The customer rents therapy equipment to clinics and private homes. Each unit stays a few weeks, travels by van, gets knocked against doorways and wiped with disinfectant, and is repaired by their own fitter with hand tools.

They want a walking exoskeleton on wheels. Powered legs are strapped to the patient's own, and a harness can be raised and lowered, all in a frame that rolls along as she walks on the floor. Volume is 100 a year, at about 7,500 dollars each.

**Patient:** up to 100 kg, 1.55 to 1.85 m tall, hips 360 to 410 mm wide.

**Legs:** 40 N m at each hip and knee, and 150 degrees a second. Hips move from 15 degrees back to 95 forward, knees from straight to 100. Toes must not drag. Therapists guide the feet by hand, with up to 100 N sideways.

**Support:** while walking, take 10 to 35 kg off the feet and follow the pelvis as it bobs. Let a tired patient down until her hip joints are 680 mm above the floor, and lift the tallest until her feet are clear. The straps under the seat must carry 1,000 N between them.

**Arms:** 490 N downward on each hand grip, 300 N on each forearm rest.

**Getting about:** doors 800 mm wide and 2,000 high, a lift car 1,400 mm deep, no more than 110 kg.

**Power:** 24 V, two hours of sessions per charge. Their 2 A chargers have 16 mm three-pin aviation plugs.

**Safety:** patient and therapist must each be able to stop it. With a flat battery, it must still be possible to let the patient down and free her legs. IEC 80601-2-78 applies.

**Design reasoning**

## What the patient does to the frame

A 100 kg patient weighs 981 N. She may hang in the harness, or lean on both grips with 2 x 490 = 980 N. Hip joints lie at about 0.53 of body height, so 820 to 980 mm above the sole. The 100 N push at a foot acts up to 1,005 mm below the hip.

## Layout: behind her, not over her

| Question | Taken | Rejected, and why |
|---|---|---|
| Support | Carriage behind the back | Overhead arch: 1,850 plus 250 for a spreader bar is 2,100, over the door's 2,000 |
| Guidance | Two rods, 540 apart | One mast with ways 100 apart: 100 N sideways at a foot, 420 ahead, twists it with 420 N on the ways; the rods see 78 N |
| Leg drive | Motor and gear on the joint's axis | Linear actuator: a 60 mm crank over 110 degrees leaves a 34 mm lever, so 1,160 N and 98 mm of stroke on a thigh that must also telescope |
| Ankle | Spring | Driven: its bought parts alone add 1.0 kg at 930 mm, 9 N m at the hip, and two drives to the price |
| Frame | Welded steel tube, 40 x 50 x 2 | Aluminium tube of 3 mm wall saves about 8 kg that the mass limit does not need, and costs more |

The rails lie 660 apart, which makes 722 over the castors when they trail. The castors' brake pedals end 65 from the stem; at 79 they would make 818 when turned outward, too wide for a door. The posts start 350 behind the hips; at 21 degrees of extension the longest thigh brings the knee cover's barrel back to 490 x sin 21 + 58 = 234, and its tail, with the knee bent by 15 degrees, to about 310.

## Carrying a load 420 ahead of its guide

The hanging patient puts 981 x 0.42 = 412 N m on four ball bushes whose centres are 306 apart: 673 N each. Leaning on both grips gives 980 x 805 / 306 / 2 = 1,289 N, and an estimated 1,550 with the carriage's own weight; the bushes are specified with a static rating of at least 2,750. The 30 mm rods then see 500 N x 579 / 2,651 = 109 MPa. The bushes align themselves by 0.5 degree; the estimated skew is 0.2. Rods of 25 would save 3 kg, but skew them by 0.41, and by 0.54 with the forearm rests loaded too.

A patient-lift actuator of 3,000 N pushes from the middle. Patient and whole machine together weigh only 187 x 9.81 = 1,834 N.

A rigid lift would lose its relief at every step. Two long springs of 5.2 N/mm together therefore stand between yoke and carriage, with 90 mm of travel. A bob of 15 mm either way changes the relief by 80 N. The rests under the yoke are 67 long: at 87 the relief would start at an estimated 70 N, too much for 10 kg. So it starts at 70 - 104 = -34 N, which is from nothing even if the carriage comes out 3 kg lighter.

## One drive, used four times

Hip and knee share a module, so there is one set of parts to make and stock, but for the cable holes in the covers.

- **Torque:** the motor gives 0.75 N m x 100 x about 0.7 = 52 N m; the reducer is rated at 40, with 82 peak.
- **Speed:** 3,000 rpm through 100 to 1 is 180 degrees a second.
- **Brake:** 0.6 x 100 = 60 N m.
- **Joint:** eight M5 hold the flexspline by friction: 8 x 10 kN x 0.15 x 12 mm = 144 N m.
- **Bearing:** one crossed roller bearing, 60 x 90, takes tilt as well as load.
- **Stop:** an 8 mm pin in an arc slot, three degrees outside the driven range.

## Fitting different bodies

Bars of 40 x 12 slide in guides: thigh 370 to 490, shank 350 to 440. The side push bends the longest thigh bar at the guide's end, through slot and sight hole: 100 x 705 / 720 = 98 MPa.

The hip arms slide on two 25 mm rods, moved by lead screws. A loaded grip is 643 ahead of these rods, which lie 80 apart: 3.9 kN on each, and 194 MPa at the widest setting. That is 430 between the hip plates; at 460 the ankle would pass the guide rod by only 5 mm, and strike it when a therapist pushes the foot. The handlebar, 25 x 3.5, sees 490 x 445 / 1,122 = 194 MPa; S355 yields at 355.

Padded gates in front of thigh and shin swing open for the patient to step in, and lock at four angles. At the drive's peak the shin pad could take 1,100 N, which puts 315 MPa in its 6 mm arm, of the 355 at which it yields. The arm's weld to its pin bears this too, and its fatigue is to be worked out before release.

At the ankle a 30 mm pivot runs in a bush between two thrust washers. A tension spring lifts the toes.

## Pieces at 100 a year

| Pieces | Material | Process, and what it asks |
|---|---|---|
| Rails, posts, struts | S235 | Sawn, welded; vent holes |
| Rod feet, gussets, battery tray | S235 | Laser, brake; flat blanks |
| Handlebars | S355 | Bent tube; two radii |
| Guide and width rods | Hardened shaft steel | Sawn; tapped in the soft core |
| Panels, lid, rear cover, foot plates | 5052-H32 | Laser, brake; small bend radii |
| Carriage plates, hip plates, bars, link arms | 6061-T6 | Laser, then seats and holes machined |
| Sliders, guides, pad blocks | 6061-T6 | Sawn flat bar, milled |
| Drive housings, ring nuts | 6061-T6 | Turned; stator and bearing seats in one chucking |
| Output hubs | 7075-T6 | Turned |
| Joint covers | ABS | One mould for 400 a year; 1 degree draft, 2.5 walls, side-dependent cable holes drilled |
| Hoods, ankle covers, cap rings | PA12 | Nylon powder; no tool |
| Harness, pads | Webbing, foam | Cut, sewn, die cut |

Bought: actuator, motors, reducers, brakes, encoders, bearings, ball bushes, castors, buckles, plungers, batteries and switches.

## Power, cables and stops

The 25.2 V, 10 Ah battery sits low on the rear cross tube. Trunk and signal cables rise to the controller in the carriage. A cable loops to each hip and another on to each knee, with screw-locked plugs, so a leg unplugs.

Four stop buttons, one in each grip and two on the carriage's back, drop two relays in series, and the joint brakes close. A guarded button opens them from a reserve battery. A red handle on the left column lowers the lift by Bowden cable.

## Assembly and service

1. Drill, weld and coat the frame; add castors, panels and battery.
2. Build the carriage round yoke and springs, lower it over the actuator, and drop the guide rods through.
3. Slide on the hip arms; add thighs, shanks, feet, backrest and harness.
4. Plug in, set the zeros, test the stops.

Covers, lid and legs come off with hexagon keys. The fitter's kit holds two M8 studs 150 long, which screw into the spring pins and draw the carriage's top plate down on its springs, and a hand riveter for column panels and cable clips. Gate shells and some cuff straps are riveted too, and the grips' stop buttons are glued into the handlebars, but all these are changed whole: the kit has spare harnesses, cuffs, gates, feet and pads, and handlebars with button and lead.

## Check against the brief

| Target | Verdict |
|---|---|
| 100 kg patient; seat straps 1,000 N | Lift met, with 3,000 N; 500 N per strap on 9 kN buckles, sewn seams to be tested |
| 1.55 to 1.85 m | Missed at the top: hip to sole is 795 to 1,005, but a shin of 0.246 x 1,850 = 455 exceeds 440; good to about 1.79 m |
| Hips 360 to 410 | Met: 320 to 430 |
| 40 N m, 150 degrees/s | Met at one joint at a time: 40 rated, 180. Missed narrowly with hip and knee of a leg together: 2 x 40 x 2.62 / 0.7 = 299 W, where the leg's 12 A at 24 V give 288. Missed with both legs: 599 W is 25 A, where the drive rail gives 15, and 28 for a second. How long a motor bears its heat under the closed cover is to be tested |
| Joint ranges | Met for each joint by itself: hip -21 to 108, knee -2 to 112; not in every combination, see below |
| Toes | To be tested |
| 100 N at a foot | The bars hold, at 98 MPa of the 240 at which 6061-T6 yields, and at the widest hips the ankle gives about 14 of the 20 mm before the guide rod; the play of guides and joints to be tested. Missed for the therapist's hand, which can be caught at the rod |
| Relief 10 to 35 kg | Estimated 0 to 430 N, where the bob needs from 98 - 78 = 20 to 343 + 78 = 421; to be tested. A carriage 1 kg heavier than estimated uses up the 9 N to spare, and asks for longer rests and shorter sleeves |
| Hip at 680; feet clear | Lowering met: 635. Feet to be tested: a hanging patient's hip axis reaches 1,015, only 10 over the longest leg, before the harness stretches |
| Grips 490 N | Met at the front castors: with the wheels trailing, (980 x 1,111 + 853 x 450) / 940 / 2 = 783 N, or 80 kg each, on a rating of 110; bar and rods hold; the bushes' skew, 0.2 of 0.5 degree, is to be tested |
| Forearm rests 300 N | Met. With the grip loaded too, the bar sees 233 MPa of its 355 and the width rods 257, which they hold, as even the soft core of shaft steel yields above 300; all four loads at once put 106 kg on each front castor, or 108 with a machine a tenth heavier, of 110, and skew the bushes by about 0.27 degree of their 0.5, which is to be tested |
| Door, lift car | Height and length met: about 1,570 and 1,169. Width met: 722 rolling straight, and 790 with the castors turned outward; not shown at their worst slant, where 799 leaves 1 mm for the welded frame's tolerance: rails closer together, or castors of less trail, are to be worked out before release |
| 110 kg | Estimated 87, to be weighed; it may come out a tenth or more heavier |
| 24 V, chargers | Met for 24 V and the plug, with a 16 mm three-pin socket; that the chargers suit a lithium battery of 29.4 V when full is to be checked |
| Two hours | To be tested: 252 Wh allows 126 W |
| Stops, let-down, freeing the legs | Provided; to be tested |
| IEC 80601-2-78, disinfectant | To be tested |
| Van, knocks at doorways | Not shown; shaking and impact to be tested on a whole machine |
| Hand tools | Met for covers, lid and legs, and with the kit for springs, panels, clips and what is changed whole; missed for what is bonded inside a drive, until the kit also has spare drives to change whole |
| 7,500 dollars | Not costed, which must be done before release; served by the shared drive, single mould, sprung ankle and steel frame |

Trade-offs, all of them still open:

- The machine's own leg, held straight out at full length, needs about 44 N m: over the rating, under the peak, so only briefly. The customer is to be asked whether sessions need that pose; if they do, the hip needs a larger drive, as her own leg's weight comes on top.
- Full hip extension with a deeply bent knee would reach the frame. The controller holds the knee under 48 degrees at hip -14, and under 15 at -21.
- At the widest hips the ankle passes the guide rod by an estimated 20 mm, and gives 14 of them under a push: a hand can be caught there.

Next, none of it yet in the model that follows; all of it holds up the release:

1. A guard that keeps a therapist's hand out from between ankle and guide rod; its shape is to be worked out.
2. A second limit, apart from the controller, to keep the legs off the frame; to be worked out.
3. Shank bars 20 longer; posts, guide rods and actuator foot 40 higher: hip axis 1,055, leg 1,025; the 30 between them is to be tested with the harness's stretch. The lowest hip axis is then 675, and the ankle gives 14 x (460 / 440)^2 = 15 of its 20 mm. To be worked out with it: the cables' slack, and tighter knee limits, or the heel reaches the battery box.
4. Over 12.5 A for each leg, and over 25 on the drive rail, by the brakes' current and the motors' losses, which are to be worked out, and on the rail by the lift's 4 A too; fuses, relays and battery to suit.

design.py (build123d, millimetres) builds the pieces and their assembly, and ends with product, the parts list, where each made piece names the folder of its shop programs. Its other words: bodies: what moves as one, the first standing still; joins: how the copies of a body hold; joints: a tree, each at 0 in the pose drawn; stops: copies that meet at the end of a range; couples: gears, screws, belts and cables; rolls: how it runs on the floor; springs: their two ends; cables: drawn only; order: each copy with the way it comes from, and how far; show: about six seconds of the product at work; along: threaded on before the wire is fixed; carries: the load of its use; yearly: how many are made in a year; spec: the ratings, loads, sizes and flows of such a product; drives: what moves each axis; tools: tool points with their payload. Part 1 of 5:

FILE: design.py
"""Gait training exoskeleton: two powered legs and a harness on a lifting carriage, in a wheeled frame."""

import math
from typing import NamedTuple

from build123d import *

# The patient faces -y, her left is +x, and the hip axis lies over y = 0.


class Strip(NamedTuple):
    """Sheet or webbing of one width, bent across. It runs along x, with its thickness toward +z."""
    thick: float
    wide: float
    legs: tuple  # straight lengths, with (angle, inner radius) between them; a positive angle bends toward +z
    base: int = 0  # the straight that lies flat, its middle on the origin
    corner: float = 0  # radius of the four corners


class Plunger(NamedTuple):
    """An index plunger; its pin stands out by its own diameter, and draws back as far."""
    thread: int
    length: float
    flats: float
    collar: float
    pin: float
    knob: float
    high: float


def sin(degrees):
    return math.sin(math.radians(degrees))


def cos(degrees):
    return math.cos(math.radians(degrees))


def tan(degrees):
    return math.tan(math.radians(degrees))


def circle_of(d, count, first=0):
    """Evenly spaced places on a bolt circle."""
    return [(d / 2 * cos(first + 360 * k / count), d / 2 * sin(first + 360 * k / count)) for k in range(count)]


def grid_of(xs, ys):
    return [(x, y) for x in xs for y in ys]


def both(*values):
    """Each value, and its twin on the other side."""
    return [side * v for v in values for side in (-1, 1)]


def eye(thick, radius, tail, way=-1):
    """The legs by which webbing goes round a bar and lies back on itself."""
    slant = (radius * (1 + cos(30)) - (radius + thick) * (1 - cos(30)) - LAYER_GAP) / sin(30)
    return (way * 210, radius), slant, (-way * 30, radius), tail


def to_buckle(thick, across, angle, radius, tail):
    """The legs by which webbing turns, slants to a buckle's bar that lies so far across, and goes round it."""
    slant = (across + BUCKLE_BAR_R * cos(angle) - (radius + thick) * (1 - cos(angle))) / sin(angle)
    return (angle, radius), slant, *eye(thick, BUCKLE_BAR_R, tail)


SIDES = {"right": -1, "left": 1}
HIP_Z = 925
HIP_X = 226  # outer face of the hip plate
HIP_WIDTH = (320, 430)  # between the hip plates
LIFT_RANGE, CARRIAGE_RISE = (-290, 190), 90  # of the yoke, and of a hanging patient
FLOAT = 90  # sprung drop of the carriage onto its bump stops; the lift has stroke to spare for it
HIP_RANGE, KNEE_RANGE, ANKLE_RANGE = (-21, 108), (-2, 112), (-25, 15)  # flexion and toes up are positive; the controller holds the knee under 48 at hip -14, and under 15 at hip -21
THIGH, THIGH_RANGE = 430, (370, 490)
SHANK, SHANK_RANGE = 410, (350, 440)
HIP_POSE, KNEE_POSE = {"right": 13, "left": 7}, {"right": 11, "left": 29}
ANKLE_POSE = 10
GATE_RANGE = 90
THIGH_GATE_POSE = {"right": 0, "left": 75}
OVERRUN = 3  # the hard stops lie this far outside a driven range

# ---- Fasteners
PITCH = {3: 0.5, 4: 0.7, 5: 0.8, 6: 1, 8: 1.25, 10: 1.5, 12: 1.5, 16: 1.5}  # M12 and M16 are the fine threads of plungers and cable glands
CORE = {3: 2.5, 4: 3.3, 5: 4.2, 6: 5, 8: 6.8, 10: 8.5, 12: 10.5, 16: 14.5}
CLEAR = {3: 3.4, 4: 4.5, 5: 5.5, 6: 6.6, 8: 9, 10: 11, 16: 16.2}
CAP_HEAD = {3: (5.5, 2.5), 4: (7, 3), 5: (8.5, 4), 6: (10, 5), 8: (13, 6), 10: (16, 8)}  # ISO 4762: diameter, key
BUTTON_HEAD = {3: (5.7, 1.65, 2), 4: (7.6, 2.2, 2.5), 5: (9.5, 2.75, 3), 6: (10.5, 3.3, 4), 8: (14, 4.4, 5)}  # ISO 7380: diameter, height, key
SUNK_HEAD = {4: (8.96, 2.5), 5: (11.2, 3)}  # ISO 10642: diameter, key
LOCK_NUT = {10: (16, 8.4, 11.4)}  # ISO 7040: flats, thread length, height
PANEL_NUT = {(10, 1): (14, 3), (16, 1): (18, 2), (16, 1.5): (22, 5), (19, 1): (22, 3), (22, 1.5): (26, 6)}  # by thread and pitch: flats, height
CLINCH_HOLE, CLINCH_NUT = {3: 4.2, 4: 5.4, 5: 6.4}, {4: 7.9, 5: 8.7}
STRAP_WASHER = (5.3, 15, 1)  # it spreads a screw's load on webbing
SNUG = 0.02  # a dowel's hole is reamed so much under size
LEAD = 0.5  # lead-in of seats and spigots
SHELL_WALL = 2.5  # of covers and hoods
PORT_HOLE, PORT_GROOVE, RELIEF_L = CLEAR[16], 3, 15
BUS_THREAD, BUS_SHELL, SOCKET_FLANGE, SOCKET_GASKET = 16, 19, 2.5, 2  # the screw-locked connectors of the leg cables, M16 x 1
PORT_PAD, PORT_PAD_T, GASKET_SQUEEZE = 23, 0.9, 0.25  # a flat seat inside the cover's wall
SOCKET_SEAT, SOCKET_OUT = GASKET_SQUEEZE - SOCKET_GASKET - PORT_PAD_T - SHELL_WALL / 2, 11  # the socket's flange and its end, from the middle of the wall
PLUG_NOSE, PLUG_RING, PLUG_L = (13, 9), 7, 24
GLAND, GLAND_H, TRUNK_CABLE, BUS_CABLE, PIGTAIL, STOP_CABLE, SOLE_CABLE = 16, 23, 10, 8, 6, 4.5, 4
BOARD_T = 1.6
STANDOFFS = [(3, 10, 5), (3, 12, 5), (3, 16, 4), (4, 14, 4)]  # thread, height, stud

# ---- Frame
TRACK = 330  # from the middle to each rail
TUBE_W, TUBE_H, TUBE_WALL, TUBE_R = 40, 50, 2, 4
RAIL_Z, RAIL_FRONT, RAIL_REAR = 100, -265, 725
RAIL_TOP = RAIL_Z + TUBE_H
PLUG_HEAD = 5
CASTOR_Y = (RAIL_FRONT + 25, RAIL_REAR - 25)
CASTOR_D, CASTOR_W, CASTOR_TYRE, CASTOR_H, CASTOR_TRAIL = 75, 62, 21.5, 87, 26
CASTOR_STEM = 10
CASTOR_POSE = {"right front": 160, "left front": 205, "right rear": 90, "left rear": 90}
BOSS_D, BOSS_H = 24, RAIL_Z - CASTOR_H
CROSS_Y = 650
POST_Y, POST_TOP = 350, 1250  # its front face; posts, rods and rod feet stand behind the swing of the knee covers
POST_L = POST_TOP - RAIL_TOP
STRUT_H, STRUT_LEAN, STRUT_Y = 20, 9, 604  # its middle, where it stands on the rail
STRUT_L = POST_L / cos(STRUT_LEAN)
POST_RIVETS, STRUT_RIVETS = (*range(30, 800, 180), 1070, 895), range(30, 1000, 450)  # above the rail
RAIL_RIVETS, RAIL_RIVET_Z = (33, 224, 254), -10  # behind the post's front face
PANEL_T, PANEL_LAP, PANEL_PLAY = 1.5, 44, 2  # it laps over the rail's side, and keeps clear of the rod foot
TUBE_HOLE, PANEL_HOLE = 4.1, 4.5  # for rivets of 4; the panels' holes have room for their coat and for the template's error
CAP_T, CAP_L, CAP_SCREWS = 12, 92, (14, 36)
ROD_D, ROD_X, ROD_Y, ROD_Z, ROD_LEAD = 30, 270, POST_Y + 70, 315, 0.4
ROD_L = POST_TOP + CAP_T - ROD_Z
ROD_FOOT_T, ROD_FOOT_DEEP, ROD_HEAD_T = 6, 36, 12
ROD_FOOT_Y, ROD_FOOT_REACH = POST_Y + TUBE_H, TRACK + TUBE_W / 2 - TUBE_R - ROD_X  # foot and gusset are welded across the post's rear face
GUSSET_T, GUSSET_H = 4, 50
HANDLE_D, HANDLE_WALL, HANDLE_Z, HANDLE_LEGS, HANDLE_R = 25, 2, 1230, (50, 120), 50
HANDLE_GRIP_D, HANDLE_GRIP_L = 42, 108
BOX_Y, BOX_Z = CROSS_Y - TUBE_W / 2, RAIL_TOP  # on the cross tube, behind the heel's swing
BOX_W, BOX_DEEP, BOX_HIGH = 520, 114, 120
TRAY = Strip(1.5, BOX_W, (22, (90, 2.5), BOX_HIGH - 8, (90, 2.5), BOX_DEEP - 8, (90, 2.5), 25), base=2)
LID = Strip(1.5, BOX_W + 2 * TRAY.thick, (BOX_DEEP - 2, (-90, 2), BOX_HIGH - 6))
LID_SCREWS, LID_SCREW_IN = (-245, 0, 245), 17
BATTERY, BATTERY_X = (200, 110, 70), -132
BATTERY_PAD, BATTERY_ROOM = (180, 40, 3), BATTERY[2] + 2  # the strap squeezes the foam by a third
BATTERY_STRAP = Strip(1.5, 50, (22, (90, 1.5), BATTERY_ROOM - 4.5, (-90, 1.5), BATTERY[0] - 3, (-90, 1.5), BATTERY_ROOM - 4.5, (90, 1.5), 22), base=2, corner=4)
BATTERY_SCREWS = both(BATTERY[0] / 2 + 17)
POWER_BOARD, POWER_X, POWER_Y, POWER_POST = (240, 96), 130, BOX_Y + 60, 10
SWITCH_X, CHARGE_X, PANEL_PART_Z = 30, -5, 245  # on the lid's back
SWITCH_DEEP, SOCKET_DEEP = 37, 12
TRUNK_X, TRUNK_Y, LIFT_LEAD_X, LIFT_LEAD_Z = {"trunk": 165, "signals": 135}, BOX_Y + 70, 0, 225

# ---- Lift
ACTUATOR_Z, ACTUATOR_SHUT, ACTUATOR_EYE, ACTUATOR_TAB = 75, 650, 10.2, 6
LOWERING_Z, LOWERING_PULL = 900, 12  # the red handle on the back of the left column, clear of all that sinks
LOWERING_THREAD, LOWERING_BARREL, LOWERING_COLLAR, LOWERING_STEM = 10, 28, 6, 6
BOWDEN, BOWDEN_HOLE, BOWDEN_OUT = 5, 10.2, (215, 30)  # its cable runs down inside the column, and out through the inner panel
BOWDEN_CLIPS, CLIP_REACH = (220, 70), 10  # on the cross tube's front
YOKE_Z = ACTUATOR_Z + ACTUATOR_SHUT - LIFT_RANGE[0]
SEAT_D, SEAT_FLANGE, SEAT_TOP = 36, 48, 60.5
YOKE_HALF, YOKE_LEG, YOKE_TOP = 57, 33, 32
YOKE_BUSH = (20, 23, 21.5, 30, 1.5)  # bore, seat, length, flange and its thickness
FLOAT_SPRING = dict(wire=4.5, outer=45, active_coils=24, free_length=332, fitted_length=241)  # the pair gives 5.2 N/mm, and 0 to 430 N of relief
FLOAT_PIN_D, FLOAT_PIN_X = 19, 85  # the pins are slack in the yoke, so that only the guide rods guide
FLOAT_REST, FLOAT_SLEEVE, BUMP_STOP = (20, 32, 67), (20, 32, 87), (20, 32, 50)  # bore, diameter, length
YOKE_WINDOW, YOKE_WINDOW_D = (2 * YOKE_HALF + 6, 12), 64
YOKE_HOOD, YOKE_HOOD_SCREWS = (132, 72, 56), grid_of([0], both(43))
BUFFER_D, BUFFER_H, BUFFER_X, BUFFER_Y = 20, 25, ROD_X + 16, ROD_Y + 48  # they meet the rod heads
FLOAT_SENSOR, FLOAT_SENSOR_X, FLOAT_SENSOR_SCREWS = (20, 44, 25), 42, both(18)

# ---- Carriage
CARRIAGE_W, CARRIAGE_Y, CARRIAGE_DEEP, CARRIAGE_Z, CARRIAGE_H = 602, ROD_Y - 60, 125, 750, 380
CARRIAGE_MID = CARRIAGE_Z + CARRIAGE_H / 2
DECK_T, FRONT_T = 12, 5
REAR_COVER = Strip(1.5, CARRIAGE_H, (CARRIAGE_DEEP - 3.5, (90, 2), CARRIAGE_W - 7, (90, 2), CARRIAGE_DEEP - 3.5), base=1)
DECK_W = CARRIAGE_W - 2 * REAR_COVER.thick
DECK_Z = (CARRIAGE_Z, CARRIAGE_Z + CARRIAGE_H - DECK_T)
FRONT_SCREWS, BACK_SCREWS = both(88, 137, 272), both(88, 272)
DECK_TOP = CARRIAGE_Z + DECK_T
FLOAT_PIN_L, SEAT_Z = DECK_Z[1] - DECK_TOP, DECK_TOP + FLOAT_REST[2]
CLEAT, CLEAT_Z, CLEAT_SCREW = (12, 15, 24), 1019, 4  # narrow enough to pass the guide rod with the cover; its two screws lie so far over and under its middle
BUSH_D, BUSH_L, BUSH_SEAT, BUSH_PLAY, ROD_WAY = 47, 68, 9, 0.2, 35  # ball bush 30 of ISO 10285, series 3; it stands in the plate, and centres its housing
BUSH_WALL, BUSH_LIP, BUSH_FLANGE_D, BUSH_FLANGE_T, BUSH_FLAT, BUSH_SCREWS = 4, 3, 75, 6, 28, circle_of(65, 4, 45)
LEG_CABLE_X, DECK_CABLE_Y, GRIP_CABLES = 195, ROD_Y + 30, grid_of(both(215), [CARRIAGE_Z + 70])
STOP_BUTTONS, STOP_BUTTON_Z, AERIAL = both(170), 1060, (150, 970)
LIFT_KEYS = {"up": (-170, 990), "down": (-170, 955)}
RELEASE_AT, RELEASE_GUARD, GUARD_FLOOR, BUTTON_HOLE = (225, 970), (34, 40, 22), 1.5, 22.3  # far from the lift keys, near the lowering handle, and sunk in a guard
RESERVE, RESERVE_AT = (105, 46, 22), (-170, ROD_Y - 24)  # the battery that opens the brakes
RESERVE_STRAP = Strip(1.5, 30, (14, (90, 1.5), RESERVE[2] - 4.5, (-90, 1.5), RESERVE[1] - 3, (-90, 1.5), 12), base=2, corner=3)
RESERVE_SCREWS = grid_of([-RESERVE[1] / 2 - 11], both(8))
STOP_BUTTON_NECK, STOP_BUTTON_DEEP, AERIAL_DEEP = 13, 47, 14
CONTROLLER, CONTROLLER_X, CONTROLLER_Z, CONTROLLER_POST = (110, 170), 175, 935, 10
BOARD_INSET = 5
WIDTH_ROD_D, WIDTH_ROD_Y, WIDTH_ROD_Z, WIDTH_ROD_GAP = 25, 258, 1005, 80
SLIDER_T, SLIDER_DEEP, SLIDER_H, SLIDER_REAR = 40, 90, 130, 27
SLIDER_SCREWS = grid_of((-51, -31), both(31))  # from the middle between the rods
BAR_T = 12
WIDTH_ROD_L, WIDTH_ROD_PLAY, WIDTH_END_PLAY = HIP_WIDTH[1], 0.06, 0.1
WIDTH_SCREW_D, WIDTH_SCREW_LEAD, WIDTH_SCREW_X, WIDTH_SCREW_L = 8, 2, 94, 160  # Tr 8 x 2
WIDTH_NUT_D, WIDTH_NUT_FLANGE, WIDTH_NUT_SCREWS = 10.2, 3.5, circle_of(16, 4, 45)
WIDTH_BUSH, WIDTH_COLLAR, WIDTH_KNOB_BORE, KNOB_SCREW_Z = (WIDTH_SCREW_D, 10, 7.5, 15, 1), (18, 9), 14, 5
COLLAR_SCREW, COLLAR_ROOM = (6.2, 3, WIDTH_COLLAR[1] / 2), 23  # where its head bears
KNOB_STUD, KNOB_END = 20, 6.6  # the clamping knob's stud, and its flat end
BRACKET_T, BRACKET_RIB, BRACKET_CHORD = 15, 26, 20
BRACKET_X = HIP_WIDTH[0] / 2 - SLIDER_T - BRACKET_T / 2  # the slider stops against the bracket
BRACKET_SCREWS_Z = (785, 875, 1015, 1098)
BACK_Y, BACK_T, SPINE_DEEP = 216, 3, 35
BACK_LOW, TONGUE_SCREWS_Z, SPINE_SCREWS_Z = 1054, (1066, 1142), (1220, 1400)
PAD_W, PAD_H, PAD_T, PAD_TOP, PAD_CORNER, PAD_EDGE, PAD_CLOTH = 380, 270, 40, 1450, 50, 14, 2
PELVIS_PAD, PELVIS_Z, PELVIS_T = (200, 100, 30), 1030, 5  # its width, height and corner
PELVIS_Y, PELVIS_STEPS = 126, range(98, 155, 14)  # its face, behind the hip axis
PAD_STEM, PAD_STEM_L, PAD_STEM_Z, PAD_STEM_PLAY = 25, 87, 1018, 0.2
PAD_GUIDE_T, PAD_GUIDE_SCREWS = 20, both(9)
PAD_GUIDE_Y = BACK_Y + BACK_T - PAD_GUIDE_T / 2
PAD_STOP = BACK_Y + BACK_T - PELVIS_STEPS[0] - PAD_T - PELVIS_T + CAP_HEAD[5][0] / 2  # a screw's head under the stem ends its way out
PAD_PLUNGER = Plunger(thread=12, length=20, flats=14, collar=7, pin=6, knob=25, high=24)

# ---- Harness
BUCKLE_BAR, HARNESS_BAR, ADJUSTER_BAR, FOOT_BAR, BUCKLE_BAR_R = 36, 30, 12, 12, 3  # from a buckle's middle to each strap bar
LAYER_GAP = 0.2  # where webbing lies back on itself
STITCH, STITCH_THREAD = (44, 30), 0.6  # a box stitch with its cross
BELT_T, BELT_W, BELT_SEAM, BELT_TAIL = 3, 50, 83, 120  # the tails set the belt from 900 to 1400 round
BELT_Z, BELT_FRONT, BELT_HALF, BELT_R, ADJUSTER_Y = 1103, -125, 158, 26, 14  # it runs behind the back plate, which takes its pull
EYE, BELT_DOUBLED = eye(BELT_T, BUCKLE_BAR_R, BELT_SEAM), 2 * BELT_T + LAYER_GAP
BELT_SIDE = ((90, BELT_R), BACK_Y - BELT_R - ADJUSTER_Y - ADJUSTER_BAR + BACK_T, *eye(BELT_T, BUCKLE_BAR_R, BELT_TAIL))
BELT = Strip(BELT_T, BELT_W, (*reversed(BELT_SIDE), 2 * (BELT_HALF - BELT_R), *BELT_SIDE), base=3)
BELT_END = Strip(BELT_T, BELT_W, (*reversed(EYE), BELT_HALF - BELT_R - BUCKLE_BAR, (90, BELT_R), ADJUSTER_Y - ADJUSTER_BAR - BELT_FRONT - BELT_T - BELT_R, *EYE), base=2)  # from the buckle to an adjuster
BELT_PAD, BELT_PAD_DROP = Strip(5, 84, (150,), corner=25), 12
BELLY_PAD, BELLY_Z = Strip(5, 100, (22, (45, 30), 184, (45, 30), 22), base=1, corner=20), 1092
WEB_T, WEB_W, WEB_SEAM, WEB_TAIL = 2, 38, 58, 90  # polyester webbing of 15 kN; a sewn eye laps by 1.5 widths, and the free tail sets a strap's length
WEB_EYE, EYE_RUN = eye(WEB_T, BUCKLE_BAR_R, WEB_SEAM), WEB_SEAM + 14
ROUND_BELT = (BELT_W, (180, BELT_DOUBLED / 2))  # a tab is folded round the belt, and sewn through on both faces
LEG_TAB = Strip(WEB_T, WEB_W, (*ROUND_BELT, 70, (25, 20), EYE_RUN, *WEB_EYE), base=1)
CHEST_TAB = Strip(WEB_T, WEB_W, (*ROUND_BELT, BELT_W + 4, (25, 20), 105, *WEB_EYE), base=1)
LEG_STRAP_X, SEAT_SLOPE = 72, 50
SEAT_LEGS = (40, (65, 70), None, (SEAT_SLOPE, 90), None)  # the straights left open reach to the upper width rod
SHOULDER_LEGS, SHOULDER_PAD_T, SHOULDER_PAD_W = (None, (45, 100), None, (20, 60), EYE_RUN), 5, 60
ANCHOR_T, ANCHOR_REACH = 4, 30  # from its bolt to its bar
ANCHOR_Y, ANCHOR_Z = BACK_Y + BACK_T + SPINE_DEEP / 2, PAD_TOP + WEB_T + BUCKLE_BAR_R
SPINE_TOP = ANCHOR_Z - ANCHOR_T / 2

# ---- Hip arm
STEM_X, STEM_Y, STEM_Z = 243, 60, 987
SOCKET_W, SOCKET_T, SOCKET_H = 64, 40, 48
SOCKET_SCREWS, STEM_CLAMP_Z = grid_of(both(23), (10, 38)), 38
HOOD_L, HOOD_H, HOOD_CORNER, HOOD_EDGE = 150, 61, 34, 12
HANDLEBAR_D, HANDLEBAR_WALL, HANDLEBAR_RISE, HANDLEBAR_REACH, HANDLEBAR_HORN, HANDLEBAR_R = 25, 3.5, 150, 445, 144, (50, 80)
GRIP_D, GRIP_BORE, GRIP_RUN, GRIP_END = 38, 24.2, 128, 4  # the foam is stretched over the tube
GRIP_STOP_DEEP = 40  # the patient's stop button, sunk in the end of each grip
ARM_TRAY = Strip(3, 180, (14, (30, 24), 48, (30, 24), 14), base=1, corner=12)
ARM_CUSHION = Strip(12, 176, (12, (30, 12), 48, (30, 12), 12), base=1, corner=10)
ARM_TRAY_Y, TRAY_CLAMPS, TRAY_CLAMP_SCREWS = -85, (-20, 60), both(18)
TRAY_CLAMP, TRAY_CLAMP_PLAY, TRAY_CLAMP_SLIT = (46, 33, 12), 0.3, 3
FOREARM_STRAP = Strip(2, 55, (17, (90, 38), 44, (90, 30), 52, (90, 30), 44, (90, 38), 17), base=2)

# ---- Drive module of hip and knee: z is the axis, outward from the upper link's face, and x runs down the lower link
ARM_Z, ARM_T, ARM_RING, ARM_W, ARM_END = 1, 10, 109, 62.4, 298
ARM_MID, ARM_TOP = ARM_Z + ARM_T / 2, ARM_Z + ARM_T
ROLLER_ID, ROLLER_OD, ROLLER_B, ROLLER_Z = 60, 90, 13, 9  # crossed roller bearing
SEAL_ID, SEAL_OD, SEAL_B = 68, 80, 7
HOUSING_D, TIE_SCREWS, TIE_FLANGE = 106, circle_of(98, 8, 22.5), 6
HUB_FLOOR, HUB_BORE, HUB_TOP = 12, 53, 28
HUB_SCREWS, HUB_DOWEL, PILOT_D = circle_of(44, 6, 30), (-22, 0), 16
NUT_Z = ROLLER_Z + ROLLER_B
BEARING_NIP = 0.25  # the gear housing stays so far off the link arm, and clamps the split outer ring
READER_Z, READER_SLOT, READER_FLAT, READER_FLANGE, READER_SCREWS = 25.5, (16, 5), 51, (29, 8, 3), both(11.5)
WASHER_T = 1
CUP_Z, CUP_BOSS, CUP_BOSS_T, CUP_SCREWS = HUB_FLOOR + WASHER_T, 32, 4.3, circle_of(24, 8)  # strain wave set, size 20
SPLINE_D, SPLINE_B, SPLINE_Z, SPLINE_SCREWS = 70, 7.5, CUP_Z + 21.3, circle_of(62, 12, 15)
WAVE_BORE, WAVE_L, RATIO = 9, 12.2, 100
SPLIT_Z = SPLINE_Z + 4  # the circular spline centres both housings
BEARING_ID, BEARING_OD, BEARING_B, BEARING_Z = 12, 21, 5, (48.5, 74)  # 6801
STATOR_D, STATOR_Z, STATOR_L, WINDING_H, ROTOR_BORE = 70, 59.5, 10, 5, 40
MOTOR_D, MOTOR_TOP, MOTOR_LEAD_Z = 88, 77, 72
BRAKE_Z, BRAKE_D, BRAKE_L, BRAKE_BORE, BRAKE_FLAT, BRAKE_SCREWS = 80, 56, 14, 8, 3.5, circle_of(49, 3, 60)
SHAFT_Z, SHAFT_TOP, KEY, KEY_Z = SPLINE_Z + 0.2, BRAKE_Z + BRAKE_L, (3, 8), 41.5
REAR_SCREWS = circle_of(79, 4, 45)
ENCODER_D, ENCODER_POST, ENCODER_SCREWS, ENCODER_PLUG = 72, 16, circle_of(64, 2, 90), (31.8, 0)
STOP_PIN_D, STOP_PIN_R, STOP_SLOT, DISC_D, SLOT_COVER_T = 8, 50.5, 9, 120, 1.5
DRIVER, DRIVER_X, DRIVER_POST = (160, 54), 146, 12
DRIVER_PLUGS = dict(motor=(-71, 0), bus=(-11, 4), brake=(-12, -9), rotor=(14, -16), output=(12, 15), sole=(75, -13.5), onward=(69, 1))
ONWARD_PEGS = [(DRIVER_PLUGS["onward"][0] + 4, DRIVER_PLUGS["onward"][1] + y) for y in both(6.3)]  # Mini-Fit socket 5569
CONTROLLER_PLUGS = {"trunk": (0, -66), "signals": (30, -43), "left": (-27, -66), "right": (27, -66), "stop left": (-10, 72), "stop right": (30, 72), "grip left": (-10, 58), "grip right": (30, 58),
                    "aerial": (-20, 30), "release": (44, -26), "up": (44, 22), "down": (44, 8), "reserve": (44, -12), "float": (44, 38)}
POWER_PLUGS = dict(battery=(-108, -18), charge=(-108, 20), switch=(-76, 28), lift=(41, 24), trunk=(80, -22), signals=(92, 22))

# ---- Covers of hip and knee
BARREL_D, BARREL_TOP, COVER_EDGE, COVER_BLEND, COVER_Z, DRAFT = 116, 99, 11, 3, 1.5, 1
TAIL_W, TAIL_END_W, TAIL_L, TAIL_END_Z, TAIL_BLEND = 62, 52, 205, 86, 30
TAIL_PANEL, TAIL_PANEL_X, TAIL_PANEL_DEEP = (132, 22), 118, 0.4  # the sunk strip down the tail's back
SLEEVE_W, SLEEVE_L, SLEEVE_TOP = 68, 302, 47
COVER_SCREWS_X = (78, 222)
CABLE_IN_Z, CABLE_IN_TURN = 81, 50  # on the barrel, from its top toward the rear
CABLE_OUT_X, CABLE_OUT_Z = 256, 29  # in the sleeve's rear wall
CAP_D, CAP_H, CAP_SKIRT, CAP_BORE, CAP_DISC, CAP_DISC_T, CAP_BARB = 83, 3, 79, 75, 78, 1.5, 0.55

# ---- Length setting, cuffs and pads: y is forward
BAR_W, BAR_PLAY, BAR_PIN_D, BAR_PIN_X = 40, 0.3, 6, 240
PIN_SLOT = BAR_PIN_D + 1
BAR_STEP = ARM_Z - BAR_PLAY  # each joint lies this much further out than the one above
GUIDE_X, GUIDE_L, GUIDE_W, GUIDE_T = 200, 200, 70, 20
GUIDE_SCREWS = grid_of((125, 190, 262), both(26.5))
GUIDE_IN = ARM_Z - GUIDE_T
CLAMP_SCREWS, CLAMP_L = (212, 288), 12
THIGH_CUFF_X, CALF_CUFF_X, CUFF_SCREWS = 266, 182, both(14)
SHELL_SCREWS = grid_of(both(26), both(8))  # in two rows; they clamp the bare shell on the guide
CUFF_BACK, CUFF_R, CUFF_END, CUFF_RIVET = -16, 70, 38, 14  # the shell curves behind the leg and is open toward the other leg; its straps close it round thighs of 130 to 210
CUFF_SHELL = Strip(4, 82, (34, (90, CUFF_R), CUFF_END), corner=10)
CUFF_LINER = Strip(8, 80, (3, (90, CUFF_R - 8), CUFF_END))
CUFF_REAR, STRAP_START, STRAP_LAP, STRAP_T = CUFF_BACK - CUFF_R - CUFF_SHELL.thick, CUFF_BACK + 3, 34, 3
STRAP_SPACER = (5.3, 8, STRAP_T)  # it fills the hole in the strap, so that the screw tightens on metal
THIGH_W, THIGH_BEND, CALF_W, CALF_BEND = 160, 24, 142, 8
THIGH_TURN, CALF_TURN = THIGH_W - CUFF_R - CUFF_END - STRAP_T, CALF_W - CUFF_R - CUFF_END - STRAP_T
OVER_THIGH = (STRAP_T, THIGH_W / 2 - BUCKLE_BAR, 50, 40)
THIGH_STRAP = Strip(STRAP_T, 50, (STRAP_LAP, (90, THIGH_TURN), THIGH_BEND - CUFF_REAR - THIGH_TURN, *to_buckle(*OVER_THIGH, 70)))
BUCKLE_STRAP = Strip(STRAP_T, 50, (THIGH_BEND - STRAP_START, *to_buckle(*OVER_THIGH, 24)))
THIGH_BAND = Strip(3, 80, (14, (50, 37), 16, (40, 30), 58, (40, 30), 16), corner=8)
CALF_STRAP = Strip(STRAP_T, 50, (STRAP_LAP, (90, CALF_TURN), CALF_BEND - CUFF_REAR - CALF_TURN, (90, 39), 58))  # it laps the tab, by hook and loop
CALF_TAB = Strip(STRAP_T, 50, (CALF_BEND - STRAP_START, (90, 36), 58))
BLOCK_X, BLOCK_L, BLOCK_W, BLOCK_T, BLOCK_SCREWS, BLOCK_SCREW_Z = 125, 48, 45, 65, both(16), -8
GATE_Y, GATE_Z, GATE_BORE = 64, 9, 20
GATE_PIN_D = GATE_BORE - 0.06
SECTOR_R, SECTOR_T, SECTOR_PLAY, GATE_STEPS = 28, 15, 0.4, (0, 25, 50, 75)  # the plunger locks the gate at each of these, for slim and stout legs
GATE_DOWEL, GATE_DOWEL_TURN = 8, 135
GATE_PLUNGER = Plunger(thread=16, length=10, flats=19, collar=5, pin=8, knob=33, high=18)
GATE_ARM = Strip(6, 50, (30, (90, 14), 83))
GATE_ARM_X = BLOCK_L / 2 + 2 + GATE_ARM.wide / 2  # from the middle of the block
GATE_FACE, GATE_PAD_Z, GATE_RIVETS, RIVET_HOLE = 92, -90, both(12), 5.1
PAD_WINGS = (32, (45, 25), 36, (45, 25), 32)
THIGH_SHELL = Strip(3, 98, PAD_WINGS, base=1, corner=16)
SHIN_SHELL = Strip(3, 262, PAD_WINGS, base=1, corner=24)
THIGH_FOAM = Strip(10, 92, (28, (45, 15), 36, (45, 15), 28), base=1, corner=13)
SHIN_CUSHION = Strip(12, 254, (28, (45, 13), 36, (45, 13), 28), base=1, corner=20)
BULB_D, BULB_L, BULB_DROP = 40, 78, {"right": 140, "left": 55}
HOSE_X, HOSE_Y, HOSE_Z = 165, 128, 26  # where the hose leaves the gate and hangs down

# ---- Foot: x is forward, z up from the plate's underside
FOOT_TOE, FOOT_HEEL, FOOT_W, FOOT_T, FOOT_BEND, SOLE_T = 185, 85, 132, 5, 6.5, 5
ANKLE_H = 70
EAR_W, EAR_X, EAR_Y = 130, 27, FOOT_W / 2 + FOOT_BEND
ANKLE_BUSH, THRUST_WASHER = (30, 34, 10), (32, 54, 1.5)  # ISO 3547 and ISO 6525; the washers take the foot's overhang, one on each face of the shank bar's eye
ANKLE_EYE_D, ANKLE_EYE_T, WASHER_SEAT = 60, 10.5, THRUST_WASHER[1] + 0.2  # it is milled to this width between the washers' seats
WASHER_SINK = (BAR_T - ANKLE_EYE_T) / 2
EAR_GAP = THRUST_WASHER[2] - WASHER_SINK
PIVOT_D, PIVOT_HEAD_T, PIVOT_END_PLAY, PIVOT_SCREWS = ANKLE_BUSH[0] - 0.06, 4, 0.1, circle_of(19, 4, 45)
PIVOT_L = ANKLE_EYE_T + 2 * THRUST_WASHER[2] + PIVOT_END_PLAY
ANKLE_STOP_D, LEVER, LEVER_W, LEVER_DIP = 10, 60, 22, 30  # the shank bar's stop pin lies ahead of the axis, and so many degrees down
ANKLE_STOP = (LEVER * sin(LEVER_DIP), LEVER * cos(LEVER_DIP))
HOOK_D, HOOK_L, HOOK_NECK, HOOK_HEAD, HOOK_LEVER, HOOK_DIP = 6, 25, 4, 2.5, 44, 80  # the spring's pin under the eye
SPRING_X, SPRING_Z, SPRING_SPAN = HOOK_LEVER * cos(HOOK_DIP + ANKLE_POSE), ANKLE_H - HOOK_LEVER * sin(HOOK_DIP + ANKLE_POSE), 66
ANKLE_WIRE, ANKLE_POST_D = 1.8, 7  # the post across its corners
ANKLE_SPRING = dict(wire=ANKLE_WIRE, outer=12.5, active_coils=24.75, free_length=66, fitted_length=SPRING_SPAN + (HOOK_NECK + ANKLE_POST_D) / 2 + ANKLE_WIRE)
ANKLE_POST, ANKLE_WALL, ANKLE_GUARD_T = 14, 2, 1  # spring and stop lie in the bar's plane, so that the ankle passes inside the guide rod at every hip width
STRAP_SPAN, STRAP_TAB = 112, 22  # the tabs pass through slots and are cemented under the plate
OVER_SHOE = (WEB_T, STRAP_SPAN / 2 - FOOT_BAR, 60, 25)  # two halves meet in a buckle that opens, and sets their length
INSTEP_STRAP, INSTEP_X = Strip(WEB_T, WEB_W, (STRAP_TAB, (90, 2), 46, *to_buckle(*OVER_SHOE, 24))), 50
TOE_STRAP, TOE_X = Strip(WEB_T, WEB_W, (STRAP_TAB, (90, 2), 16, *to_buckle(*OVER_SHOE, 48))), 118
SOLE_FILM, SOLE_PLUG, SOLE_PLUG_AT = 0.5, (12, 7, 6), (-64, 51)  # the plug stands outside the heel strap
HEEL_STRAP, HEEL_X, HEEL_Z = Strip(2, 25, (100, (90, 40), 24, (90, 40), 100), base=1), -77, 28

X, Y, Z = Vector(1, 0, 0), Vector(0, 1, 0), Vector(0, 0, 1)
UP, DOWN = (Align.CENTER, Align.CENTER, Align.MIN), (Align.CENTER, Align.CENTER, Align.MAX)


# ---- Features that many pieces share

def at_z(places, z):
    return [(x, y, z) for x, y in places]


def drill(places, way, d, depth, lead=0, point=False):
    """Holes that enter the part in hand at places and run along way; point leaves the drill's cone."""
    with Locations(*[Plane(origin=p, z_dir=way) for p in places]):
        Cylinder(d / 2, depth, align=UP, mode=Mode.SUBTRACT)
        if lead:
            Cone(d / 2 + lead, d / 2, lead, align=UP, mode=Mode.SUBTRACT)
        if point:
            with Locations((0, 0, depth)):
                Cone(d / 2, 0, d / 2 / tan(59), align=UP, mode=Mode.SUBTRACT)


def tap(places, way, d, depth):
    """Blind tapped holes, drilled three pitches deeper than the thread."""
    drill(places, way, d, depth)
    drill(places, way, CORE[d], depth + 3 * PITCH[d], point=True)


def sink_depth(d):
    return (SUNK_HEAD[d][0] - CLEAR[d]) / 2


def contour(*corners):
    """A face from corners (x, y) or (x, y, radius); a negative radius is a chamfer."""
    with BuildSketch() as face:
        with BuildLine():
            Polyline(*[c[:2] for c in corners], close=True)
        make_face()
        for x, y, size in (c for c in corners if len(c) == 3):
            corner = face.vertices().sort_by_distance((x, y, 0))[0]
            fillet(corner, size) if size > 0 else chamfer(corner, -size)
    return face.sketch


def symmetric(*half):
    """The corners of a whole outline from those of its half at +x."""
    return [*half, *[(-c[0], *c[1:]) for c in reversed(half)]]


def turn(*corners):
    """Revolves a section of corners (r, z) about z, into the part in hand."""
    revolve(Plane.XZ * contour(*corners), axis=Axis.Z)


def sleeve(inner, outer, low, high, edge=0):
    """A plain ring, with broken edges if edge is given."""
    with BuildPart() as ring:
        turn(*[(d / 2, z, -edge) if edge and d else (d / 2, z) for d, z in ((inner, low), (outer, low), (outer, high), (inner, high))])
    return ring.part


def box_tube(w, h):
    with BuildSketch() as section:
        RectangleRounded(w, h, TUBE_R)
        RectangleRounded(w - 2 * TUBE_WALL, h - 2 * TUBE_WALL, TUBE_R - TUBE_WALL, mode=Mode.SUBTRACT)
    return section.sketch


def strip_step(strip, leg, share=1):
    """The move along one leg of a strip, or along a share of it."""
    if not isinstance(leg, tuple):
        return Pos(leg * share, 0, 0)
    angle, radius = leg
    centre = strip.thick + radius if angle > 0 else -radius
    return Pos(0, 0, centre) * Rot(0, -angle * share, 0) * Pos(0, 0, -centre)


def strip_frames(strip):
    """Where each leg of a strip starts, and where the last one ends."""
    frames = [Location()]
    for leg in strip.legs:
        frames.append(frames[-1] * strip_step(strip, leg))
    home = (frames[2 * strip.base] * strip_step(strip, strip.legs[2 * strip.base], 0.5)).inverse()
    return [home * frame for frame in frames]


def bent(strip):
    """The solid of a strip."""
    frames = strip_frames(strip)

    def spot(frame, z):
        p = (frame * Pos(0, 0, z)).position
        return p.X, p.Z

    with BuildPart() as piece:
        with BuildSketch(Plane.XZ):
            with BuildLine():
                for z in (0, strip.thick):
                    for leg, start, end in zip(strip.legs, frames, frames[1:]):
                        if isinstance(leg, tuple):
                            ThreePointArc(spot(start, z), spot(start * strip_step(strip, leg, 0.5), z), spot(end, z))
                        else:
                            Line(spot(start, z), spot(end, z))
                for end in (frames[0], frames[-1]):
                    Line(spot(end, 0), spot(end, strip.thick))
            make_face()
        extrude(amount=strip.wide / 2, both=True)
        if strip.corner:
            corners = [(end * Pos(0, y, strip.thick / 2)).position for end in (frames[0], frames[-1]) for y in both(strip.wide / 2)]
            fillet([e for e in piece.edges() if any((e.center() - c).length < 0.01 for c in corners)], strip.corner)
    return piece.part


def board_holes(size):
    return grid_of(both(size[0] / 2 - BOARD_INSET), both(size[1] / 2 - BOARD_INSET))


POWER_HOLES = [*board_holes(POWER_BOARD), (-88, -32), (26, -22)]  # the inner posts take the push on the fuses
CONTROLLER_HOLES = [*board_holes(CONTROLLER), (50, -2)]


def bare_board(size, holes):
    with BuildPart() as board:
        with BuildSketch():
            RectangleRounded(*size, 3)
        extrude(amount=BOARD_T)
        drill(at_z(holes, 0), Z, 3.2, BOARD_T)
    return board.part


# ---- Frame

def make_rail():
    with BuildPart() as rail:
        extrude(Plane.XZ * box_tube(TUBE_W, TUBE_H), RAIL_REAR - RAIL_FRONT, dir=Y)
        drill([(0, y - RAIL_FRONT, -TUBE_H / 2) for y in CASTOR_Y], Z, CLEAR[CASTOR_STEM], TUBE_WALL)
        drill([(TUBE_W / 2, POST_Y + y - RAIL_FRONT, TUBE_H / 2 + RAIL_RIVET_Z) for y in RAIL_RIVETS], -X, TUBE_HOLE, TUBE_W)
    return rail.part


CASTOR_BOSS = [(CASTOR_STEM / 2, 0), (BOSS_D / 2, 0, -LEAD), (BOSS_D / 2, BOSS_H, -LEAD), (CASTOR_STEM / 2, BOSS_H)]


def make_castor_boss():
    with BuildPart() as boss:  # takes the castor's M10 stem
        turn(*CASTOR_BOSS)
    return boss.part


def make_cross_tube():
    with BuildPart() as tube:
        extrude(box_tube(TUBE_W, TUBE_H), 2 * TRACK - TUBE_W)
        drill([(0, -TUBE_H / 2, 100)], Y, 5, TUBE_WALL)  # vent for welding
        drill([(-TUBE_W / 2, 0, TRACK - TUBE_W / 2 + x) for x in BOWDEN_CLIPS], X, TUBE_HOLE, TUBE_WALL)
    return tube.part


def make_post():
    with BuildPart() as post:
        extrude(box_tube(TUBE_W, TUBE_H), POST_L)
        drill([(TUBE_W / 2, 0, z) for z in POST_RIVETS], -X, TUBE_HOLE, TUBE_W)
        drill([(0, -TUBE_H / 2, POST_RIVETS[-1])], Y, TUBE_HOLE, TUBE_WALL)  # vent for welding; a rivet shuts it
    return post.part


LOWERING_SEAT = (0, STRUT_H / 2, (LOWERING_Z - RAIL_TOP) / cos(STRUT_LEAN))


def make_strut():
    with BuildPart() as strut:
        extrude(Plane.XY.offset(-10) * box_tube(TUBE_W, STRUT_H), STRUT_L + 20)
        level = (0, sin(STRUT_LEAN), cos(STRUT_LEAN))
        split(bisect_by=Plane((0, 0, 0), z_dir=level), keep=Keep.TOP)
        split(bisect_by=Plane((0, 0, STRUT_L), z_dir=level), keep=Keep.BOTTOM)
        drill([(TUBE_W / 2, 0, z / cos(STRUT_LEAN)) for z in STRUT_RIVETS], -X, TUBE_HOLE, TUBE_W)
        drill([LOWERING_SEAT], -Y, BOWDEN_HOLE, STRUT_H)  # it vents the tube for welding too
    return strut.part


def strut_at(height):
    """The strut's middle, behind the post's front face, at a height above the rail."""
    return STRUT_Y - POST_Y - height * tan(STRUT_LEAN)


PANEL_RIVETS = [(TUBE_H / 2, z) for z in POST_RIVETS] + [(strut_at(z), z) for z in STRUT_RIVETS] + [(y, RAIL_RIVET_Z) for y in RAIL_RIVETS]


def column_side():
    rear = STRUT_H / 2 - TUBE_R
    return contour((TUBE_R, -PANEL_LAP, 3), (strut_at(-PANEL_LAP) + rear, -PANEL_LAP, 3), (strut_at(POST_L) + rear, POST_L, 3), (TUBE_R, POST_L, 3))


def make_outer_panel():
    with BuildPart() as panel:
        extrude(column_side(), PANEL_T, dir=Z)
        drill(at_z(PANEL_RIVETS, 0), Z, PANEL_HOLE, PANEL_T)
    return panel.part


def make_inner_panel():
    front, top = TUBE_H - PANEL_PLAY, ROD_Z - RAIL_TOP + PANEL_PLAY
    rear, web = (front + deep + 2 * PANEL_PLAY for deep in (ROD_FOOT_DEEP, GUSSET_T))
    under = top - ROD_FOOT_T - 2 * PANEL_PLAY
    with BuildPart() as panel:
        add(make_outer_panel())
        slot = [(front, top), (front, under - GUSSET_H), (web, under - GUSSET_H), (web, under), (rear, under), (rear, top)]  # the rod foot and its gusset pass
        extrude(contour(*[(*corner, PANEL_PLAY) for corner in slot]), PANEL_T, dir=Z, mode=Mode.SUBTRACT)
        drill([(*BOWDEN_OUT, 0)], Z, BOWDEN_HOLE, PANEL_T)
    return panel.part


def make_column_cap():
    with BuildPart() as cap:
        with BuildSketch():
            RectangleRounded(TUBE_W + 2 * PANEL_T, CAP_L, TUBE_R, align=(Align.CENTER, Align.MIN))
        extrude(amount=CAP_T)
        drill([(0, y, 0) for y in CAP_SCREWS], Z, 8, CAP_T)
    return cap.part


def make_rod_foot():
    """About the rod, x toward the post; it ends flush with the rod, where the ankle passes."""
    front = ROD_FOOT_Y - ROD_Y
    rear = front + ROD_FOOT_DEEP
    with BuildPart() as foot:
        extrude(contour((ROD_FOOT_REACH, front), (ROD_FOOT_REACH, rear, 4), (-ROD_D / 2, rear, 12), (-ROD_D / 2, front, 12)), ROD_FOOT_T, dir=Z)
        drill([(0, 0, 0)], Z, CLEAR[8], ROD_FOOT_T)
    return foot.part


def make_rod_gusset():
    """It hangs under the rod foot, and laps the flat of the post's rear face."""
    lap = TUBE_W - 2 * TUBE_R
    with BuildPart() as gusset:
        extrude(contour((0, 0), (0, -GUSSET_T), (ROD_FOOT_REACH - lap, -GUSSET_H, 4), (ROD_FOOT_REACH, -GUSSET_H, 4), (ROD_FOOT_REACH, 0)), GUSSET_T / 2, both=True)
    return gusset.part


ROD_HEAD_SCREWS = [(TRACK - ROD_X, POST_Y + y - ROD_Y) for y in CAP_SCREWS]


def make_rod_head():
    outer, front, rear = TRACK + TUBE_W / 2 + PANEL_T - ROD_X, POST_Y - ROD_Y, BUFFER_Y + BUFFER_D / 2 + 2 - ROD_Y
    inner = outer - TUBE_W - 2 * PANEL_T
    with BuildPart() as head:
        extrude(contour((outer, front, 4), (outer, front + CAP_L, 4), (inner - 14, rear, 10), (6, rear, 10), (-18, 10, 14), (-18, -16, 14), (inner, front, 6)), ROD_HEAD_T, dir=Z)
        drill(at_z([(0, 0), *ROD_HEAD_SCREWS], 0), Z, CLEAR[8], ROD_HEAD_T)
    return head.part


def tapped_rod(d, length, lead=ROD_LEAD):
    with BuildPart() as rod:
        add(sleeve(0, d, 0, length, lead))
        tap([(0, 0, 0)], Z, 8, 18)
        tap([(0, 0, length)], -Z, 8, 18)
    return rod.part


def make_guide_rod():
    return tapped_rod(ROD_D, ROD_L)


def make_rear_handle():
    back, inward = HANDLE_LEGS
    with BuildPart() as handle:
        with BuildLine() as path:
            FilletPolyline((0, 0), (0, back + HANDLE_R), (inward + HANDLE_R, back + HANDLE_R), radius=HANDLE_R)
        with BuildSketch(Plane.XZ):
            Circle(HANDLE_D / 2)
            Circle(HANDLE_D / 2 - HANDLE_WALL, mode=Mode.SUBTRACT)
        sweep(path=path.line)
    return handle.part


def make_base_tray():
    """The floor and front of the battery box. Its x is the product's y, its y the product's -x."""
    front, t = -BOX_DEEP / 2, TRAY.thick
    with BuildPart() as tray:
        add(bent(TRAY))
        drill([(front + LID_SCREW_IN, y, BOX_HIGH) for y in LID_SCREWS], -Z, CLINCH_HOLE[4], t)
        drill([(-front, y, LID_SCREW_IN) for y in LID_SCREWS], -X, CLINCH_HOLE[4], t)
        drill([(0, -BATTERY_X + y, 0) for y in BATTERY_SCREWS], Z, CLINCH_HOLE[5], t)
        drill([(POWER_Y - BOX_Y + front + v, -POWER_X - u, 0) for u, v in POWER_HOLES], Z, CLINCH_HOLE[3], t)
        drill([(front, -LIFT_LEAD_X, LIFT_LEAD_Z - BOX_Z)], X, CLEAR[GLAND], t)
    return tray.part


def make_tray_end():
    with BuildPart() as end:
        with BuildSketch():
            RectangleRounded(BOX_DEEP, BOX_HIGH, 2 * TRAY.thick)
        extrude(amount=TRAY.thick)
    return end.part


def make_base_lid():
    half = LID.legs[0] / 2
    back = BOX_DEEP - half
    with BuildPart() as lid:
        add(bent(LID))
        drill([(LID_SCREW_IN - half, y, 0) for y in LID_SCREWS], Z, CLEAR[4], LID.thick)
        drill([(back, y, LID_SCREW_IN - BOX_HIGH) for y in LID_SCREWS], X, CLEAR[4], LID.thick)
        drill([(TRUNK_Y - BOX_Y - half, -x, 0) for x in TRUNK_X.values()], Z, CLEAR[GLAND], LID.thick)
        drill([(back, -SWITCH_X, PANEL_PART_Z - BOX_Z - BOX_HIGH)], X, 19.2, LID.thick)
        drill([(back, -CHARGE_X, PANEL_PART_Z - BOX_Z - BOX_HIGH)], X, CLEAR[16], LID.thick)
    return lid.part


def make_battery_strap():
    with BuildPart() as strap:
        add(bent(BATTERY_STRAP))
        drill([(x, 0, -BATTERY_ROOM) for x in BATTERY_SCREWS], Z, CLEAR[5], BATTERY_STRAP.thick)
    return strap.part


def make_actuator_foot():
    # Stands on edge between the feet, and takes the cross tube by its front and its underside
    tube, under, top = CROSS_Y - TUBE_W / 2 - ROD_Y, RAIL_Z - ACTUATOR_Z, RAIL_TOP - TUBE_R - ACTUATOR_Z
    with BuildPart() as foot:
        extrude(contour((-14, 11, 6), (-14, -20, 10), (50, -36, 40), (tube, -12, 20), (tube + TUBE_W - TUBE_R, under - 10, 6), (tube + TUBE_W - TUBE_R, under), (tube, under), (tube, top), (80, 11, 40)),
                ACTUATOR_TAB, dir=Z)
        drill([(0, 0, 0)], Z, ACTUATOR_EYE, ACTUATOR_TAB)
    return foot.part


def make_power_board():
    return bare_board(POWER_BOARD, POWER_HOLES)


# ---- Lift and carriage

def make_yoke():
    # A stirrup from the actuator's eye down to the two spring seats
    low, end, inner = SEAT_Z + 2 - YOKE_Z, FLOAT_PIN_X - SEAT_D / 2, YOKE_HALF - YOKE_LEG
    with BuildPart() as yoke:
        extrude(contour(*symmetric((inner, -10, 8), (inner, low, 6), (end, low), (end, low + 34), (YOKE_HALF, low + 38, 5), (YOKE_HALF, YOKE_TOP, 30))), ACTUATOR_TAB, dir=Z)
        drill([(0, 0, 0)], Z, ACTUATOR_EYE, ACTUATOR_TAB)
    return yoke.part


SPRING_SEAT = [(11.5, 0, -LEAD), (SEAT_D / 2, 0, -LEAD), (SEAT_D / 2, SEAT_FLANGE - 6), (25, SEAT_FLANGE - 6, -LEAD), (25, SEAT_FLANGE, -LEAD),
               (16.5, SEAT_FLANGE), (16.5, SEAT_TOP, -1), (11.5, SEAT_TOP, -LEAD)]


def make_spring_seat():
    with BuildPart() as seat:
        turn(*SPRING_SEAT)
    return seat.part


def make_float_spring():
    return sleeve(FLOAT_SPRING["outer"] - 2 * FLOAT_SPRING["wire"], FLOAT_SPRING["outer"], 0, FLOAT_SPRING["fitted_length"])


def make_float_pin():
    return tapped_rod(FLOAT_PIN_D, FLOAT_PIN_L, 0)  # ties the two plates together through spring and seat


def make_float_rest():
    bore, outer, length = FLOAT_REST
    return sleeve(bore, outer, 0, length)  # under the seat it keeps the spring preloaded


def make_float_sleeve():
    bore, outer, length = FLOAT_SLEEVE
    return sleeve(bore, outer, 0, length)  # over the seat it guides the spring

def make_yoke_hood():
    length, width, height = YOKE_HOOD
    with BuildPart() as hood:
        with BuildSketch():
            RectangleRounded(length, width, 12)
        extrude(amount=height)
        fillet(hood.edges().group_by(Axis.Z)[-1], 6)
        offset(amount=-SHELL_WALL, openings=hood.faces().sort_by(Axis.Z)[0])
        with BuildSketch():
            SlotCenterToCenter(2 * YOKE_HOOD_SCREWS[1][1], 16, rotation=90)
            Rectangle(length, width - SHELL_WALL, mode=Mode.SUBTRACT)
        extrude(amount=SHELL_WALL)
        drill(at_z(YOKE_HOOD_SCREWS, 0), Z, CLEAR[4], SHELL_WALL)
    return hood.part


def deck():
    """What the top and the bottom plate share; the origin lies between the guide rods, and z points into the carriage."""
    front, rear = CARRIAGE_Y + FRONT_T - ROD_Y, CARRIAGE_Y + CARRIAGE_DEEP - REAR_COVER.thick - ROD_Y
    with BuildPart() as plate:
        extrude(contour(*symmetric((DECK_W / 2, front), (DECK_W / 2, rear, 4))), DECK_T, dir=Z)
        for x in both(ROD_X):
            drill([(x, 0, DECK_T)], -Z, BUSH_D, BUSH_SEAT, LEAD)
            drill([(x, 0, 0)], Z, ROD_WAY, DECK_T)
            drill([(x + u, v, 0) for u, v in BUSH_SCREWS], Z, 5, DECK_T)
        drill([(x, 0, 0) for x in both(FLOAT_PIN_X)], Z, CLEAR[8], DECK_T)
        tap([(x, front, DECK_T / 2) for x in FRONT_SCREWS], Y, 6, 13)
        tap([(x, rear, DECK_T / 2) for x in BACK_SCREWS], -Y, 4, 8)
    return plate.part


def make_top_plate():
    with BuildPart() as plate:
        add(deck())
        with BuildSketch() as window:  # the yoke rises through it
            Circle(YOKE_WINDOW_D / 2)
            Rectangle(*YOKE_WINDOW)
            fillet(window.vertices(), 3)
        extrude(amount=DECK_T, mode=Mode.SUBTRACT)
        drill(at_z(YOKE_HOOD_SCREWS, 0), Z, 4, DECK_T)
        drill([(x, BUFFER_Y - ROD_Y, 0) for x in both(BUFFER_X)], Z, 6, DECK_T)
    return plate.part


DECK_CABLES = [(x, DECK_CABLE_Y - ROD_Y) for x in (*both(LEG_CABLE_X), *TRUNK_X.values())]
RESERVE_HOLES = [(RESERVE_AT[0] + v, RESERVE_AT[1] - u) for u, v in RESERVE_SCREWS]


def make_bottom_plate():
    with BuildPart() as plate:
        add(deck())
        drill([(0, 0, 0)], Z, 52, DECK_T)  # the actuator passes
        drill(at_z(DECK_CABLES, 0), Z, GLAND, DECK_T)
        drill([(FLOAT_SENSOR_X, y, 0) for y in FLOAT_SENSOR_SCREWS], Z, 3, DECK_T)
        drill([(x, y - ROD_Y, 0) for x, y in RESERVE_HOLES], Z, 4, DECK_T)
    return plate.part


BUSH_ROOM = BUSH_L + BUSH_PLAY - BUSH_SEAT
BUSH_HOUSING = [(BUSH_D / 2, 0, -LEAD), (BUSH_FLANGE_D / 2, 0, -LEAD), (BUSH_FLANGE_D / 2, BUSH_FLANGE_T, -LEAD), (BUSH_D / 2 + BUSH_WALL, BUSH_FLANGE_T),
                (BUSH_D / 2 + BUSH_WALL, BUSH_ROOM + BUSH_LIP, -1), (ROD_WAY / 2, BUSH_ROOM + BUSH_LIP, -LEAD), (ROD_WAY / 2, BUSH_ROOM), (BUSH_D / 2, BUSH_ROOM)]


def make_bush_housing():
    with BuildPart() as housing:
        turn(*BUSH_HOUSING)
        drill(at_z(BUSH_SCREWS, 0), Z, CLEAR[5], BUSH_FLANGE_T)
        with Locations((BUSH_FLAT, 0, 0)):  # clears the rear cover's wing
            Box(BUSH_FLANGE_D, BUSH_FLANGE_D, BUSH_FLANGE_T, align=(Align.MIN, Align.CENTER, Align.MIN), mode=Mode.SUBTRACT)
    return housing.part


def make_reserve_strap():
    with BuildPart() as strap:
        add(bent(RESERVE_STRAP))
        drill(at_z(RESERVE_SCREWS, -RESERVE[2]), Z, CLEAR[4], RESERVE_STRAP.thick)
    return strap.part


def make_cover_cleat():
    """Holds the rear cover's wing to the front plate."""
    with BuildPart() as cleat:
        Box(*CLEAT)
        fillet(cleat.edges().filter_by(Axis.Z), 1)
        drill([(-CLEAT[0] / 2, 0, CLEAT_SCREW)], X, 4, CLEAT[0])
        drill([(0, -CLEAT[1] / 2, -CLEAT_SCREW)], Y, 4, CLEAT[1])
    return cleat.part


FRONT_DECK_SCREWS = grid_of(FRONT_SCREWS, both((CARRIAGE_H - DECK_T) / 2))
FRONT_BRACKET_SCREWS = grid_of(both(BRACKET_X), [z - CARRIAGE_MID for z in BRACKET_SCREWS_Z])
CLEAT_X = (DECK_W - CLEAT[0]) / 2
FRONT_CLEAT_SCREWS = [(s * CLEAT_X, CLEAT_Z + s * CLEAT_SCREW - CARRIAGE_MID) for s in (-1, 1)]


def make_front_plate():
    with BuildPart() as plate:
        Box(DECK_W, CARRIAGE_H, FRONT_T, align=UP)
        drill(at_z(FRONT_DECK_SCREWS, 0), Z, CLEAR[6], FRONT_T)
        drill(at_z(FRONT_BRACKET_SCREWS, 0), Z, CLEAR[8], FRONT_T)
        drill(at_z(FRONT_CLEAT_SCREWS, 0), Z, CLEAR[4], FRONT_T)
        drill([(x, z - CARRIAGE_MID, 0) for x, z in GRIP_CABLES], Z, GLAND, FRONT_T)
        drill([(CONTROLLER_X - x, y + CONTROLLER_Z - CARRIAGE_MID, 0) for x, y in CONTROLLER_HOLES], Z, 3, FRONT_T)
    return plate.part


def make_rear_cover():
    with BuildPart() as cover:
        add(bent(REAR_COVER))
        drill(at_z(grid_of(BACK_SCREWS, both((CARRIAGE_H - DECK_T) / 2)), 0), Z, CLEAR[4], REAR_COVER.thick)
        drill([(x, STOP_BUTTON_Z - CARRIAGE_MID, 0) for x in STOP_BUTTONS], Z, BUTTON_HOLE, REAR_COVER.thick)
        drill([(RELEASE_AT[0], RELEASE_AT[1] - CARRIAGE_MID, 0)], Z, BUTTON_HOLE, REAR_COVER.thick)
        drill([(AERIAL[0], AERIAL[1] - CARRIAGE_MID, 0)], Z, CLEAR[16], REAR_COVER.thick)
        drill([(x, z - CARRIAGE_MID, 0) for x, z in LIFT_KEYS.values()], Z, 19.2, REAR_COVER.thick)
        for s in (-1, 1):
            drill([(s * CARRIAGE_W / 2, CLEAT_Z - s * CLEAT_SCREW - CARRIAGE_MID, CARRIAGE_DEEP - FRONT_T - CLEAT[1] / 2)], -s * X, CLEAR[4], REAR_COVER.thick)
    return cover.part


def make_controller_board():
    return bare_board(CONTROLLER, CONTROLLER_HOLES)
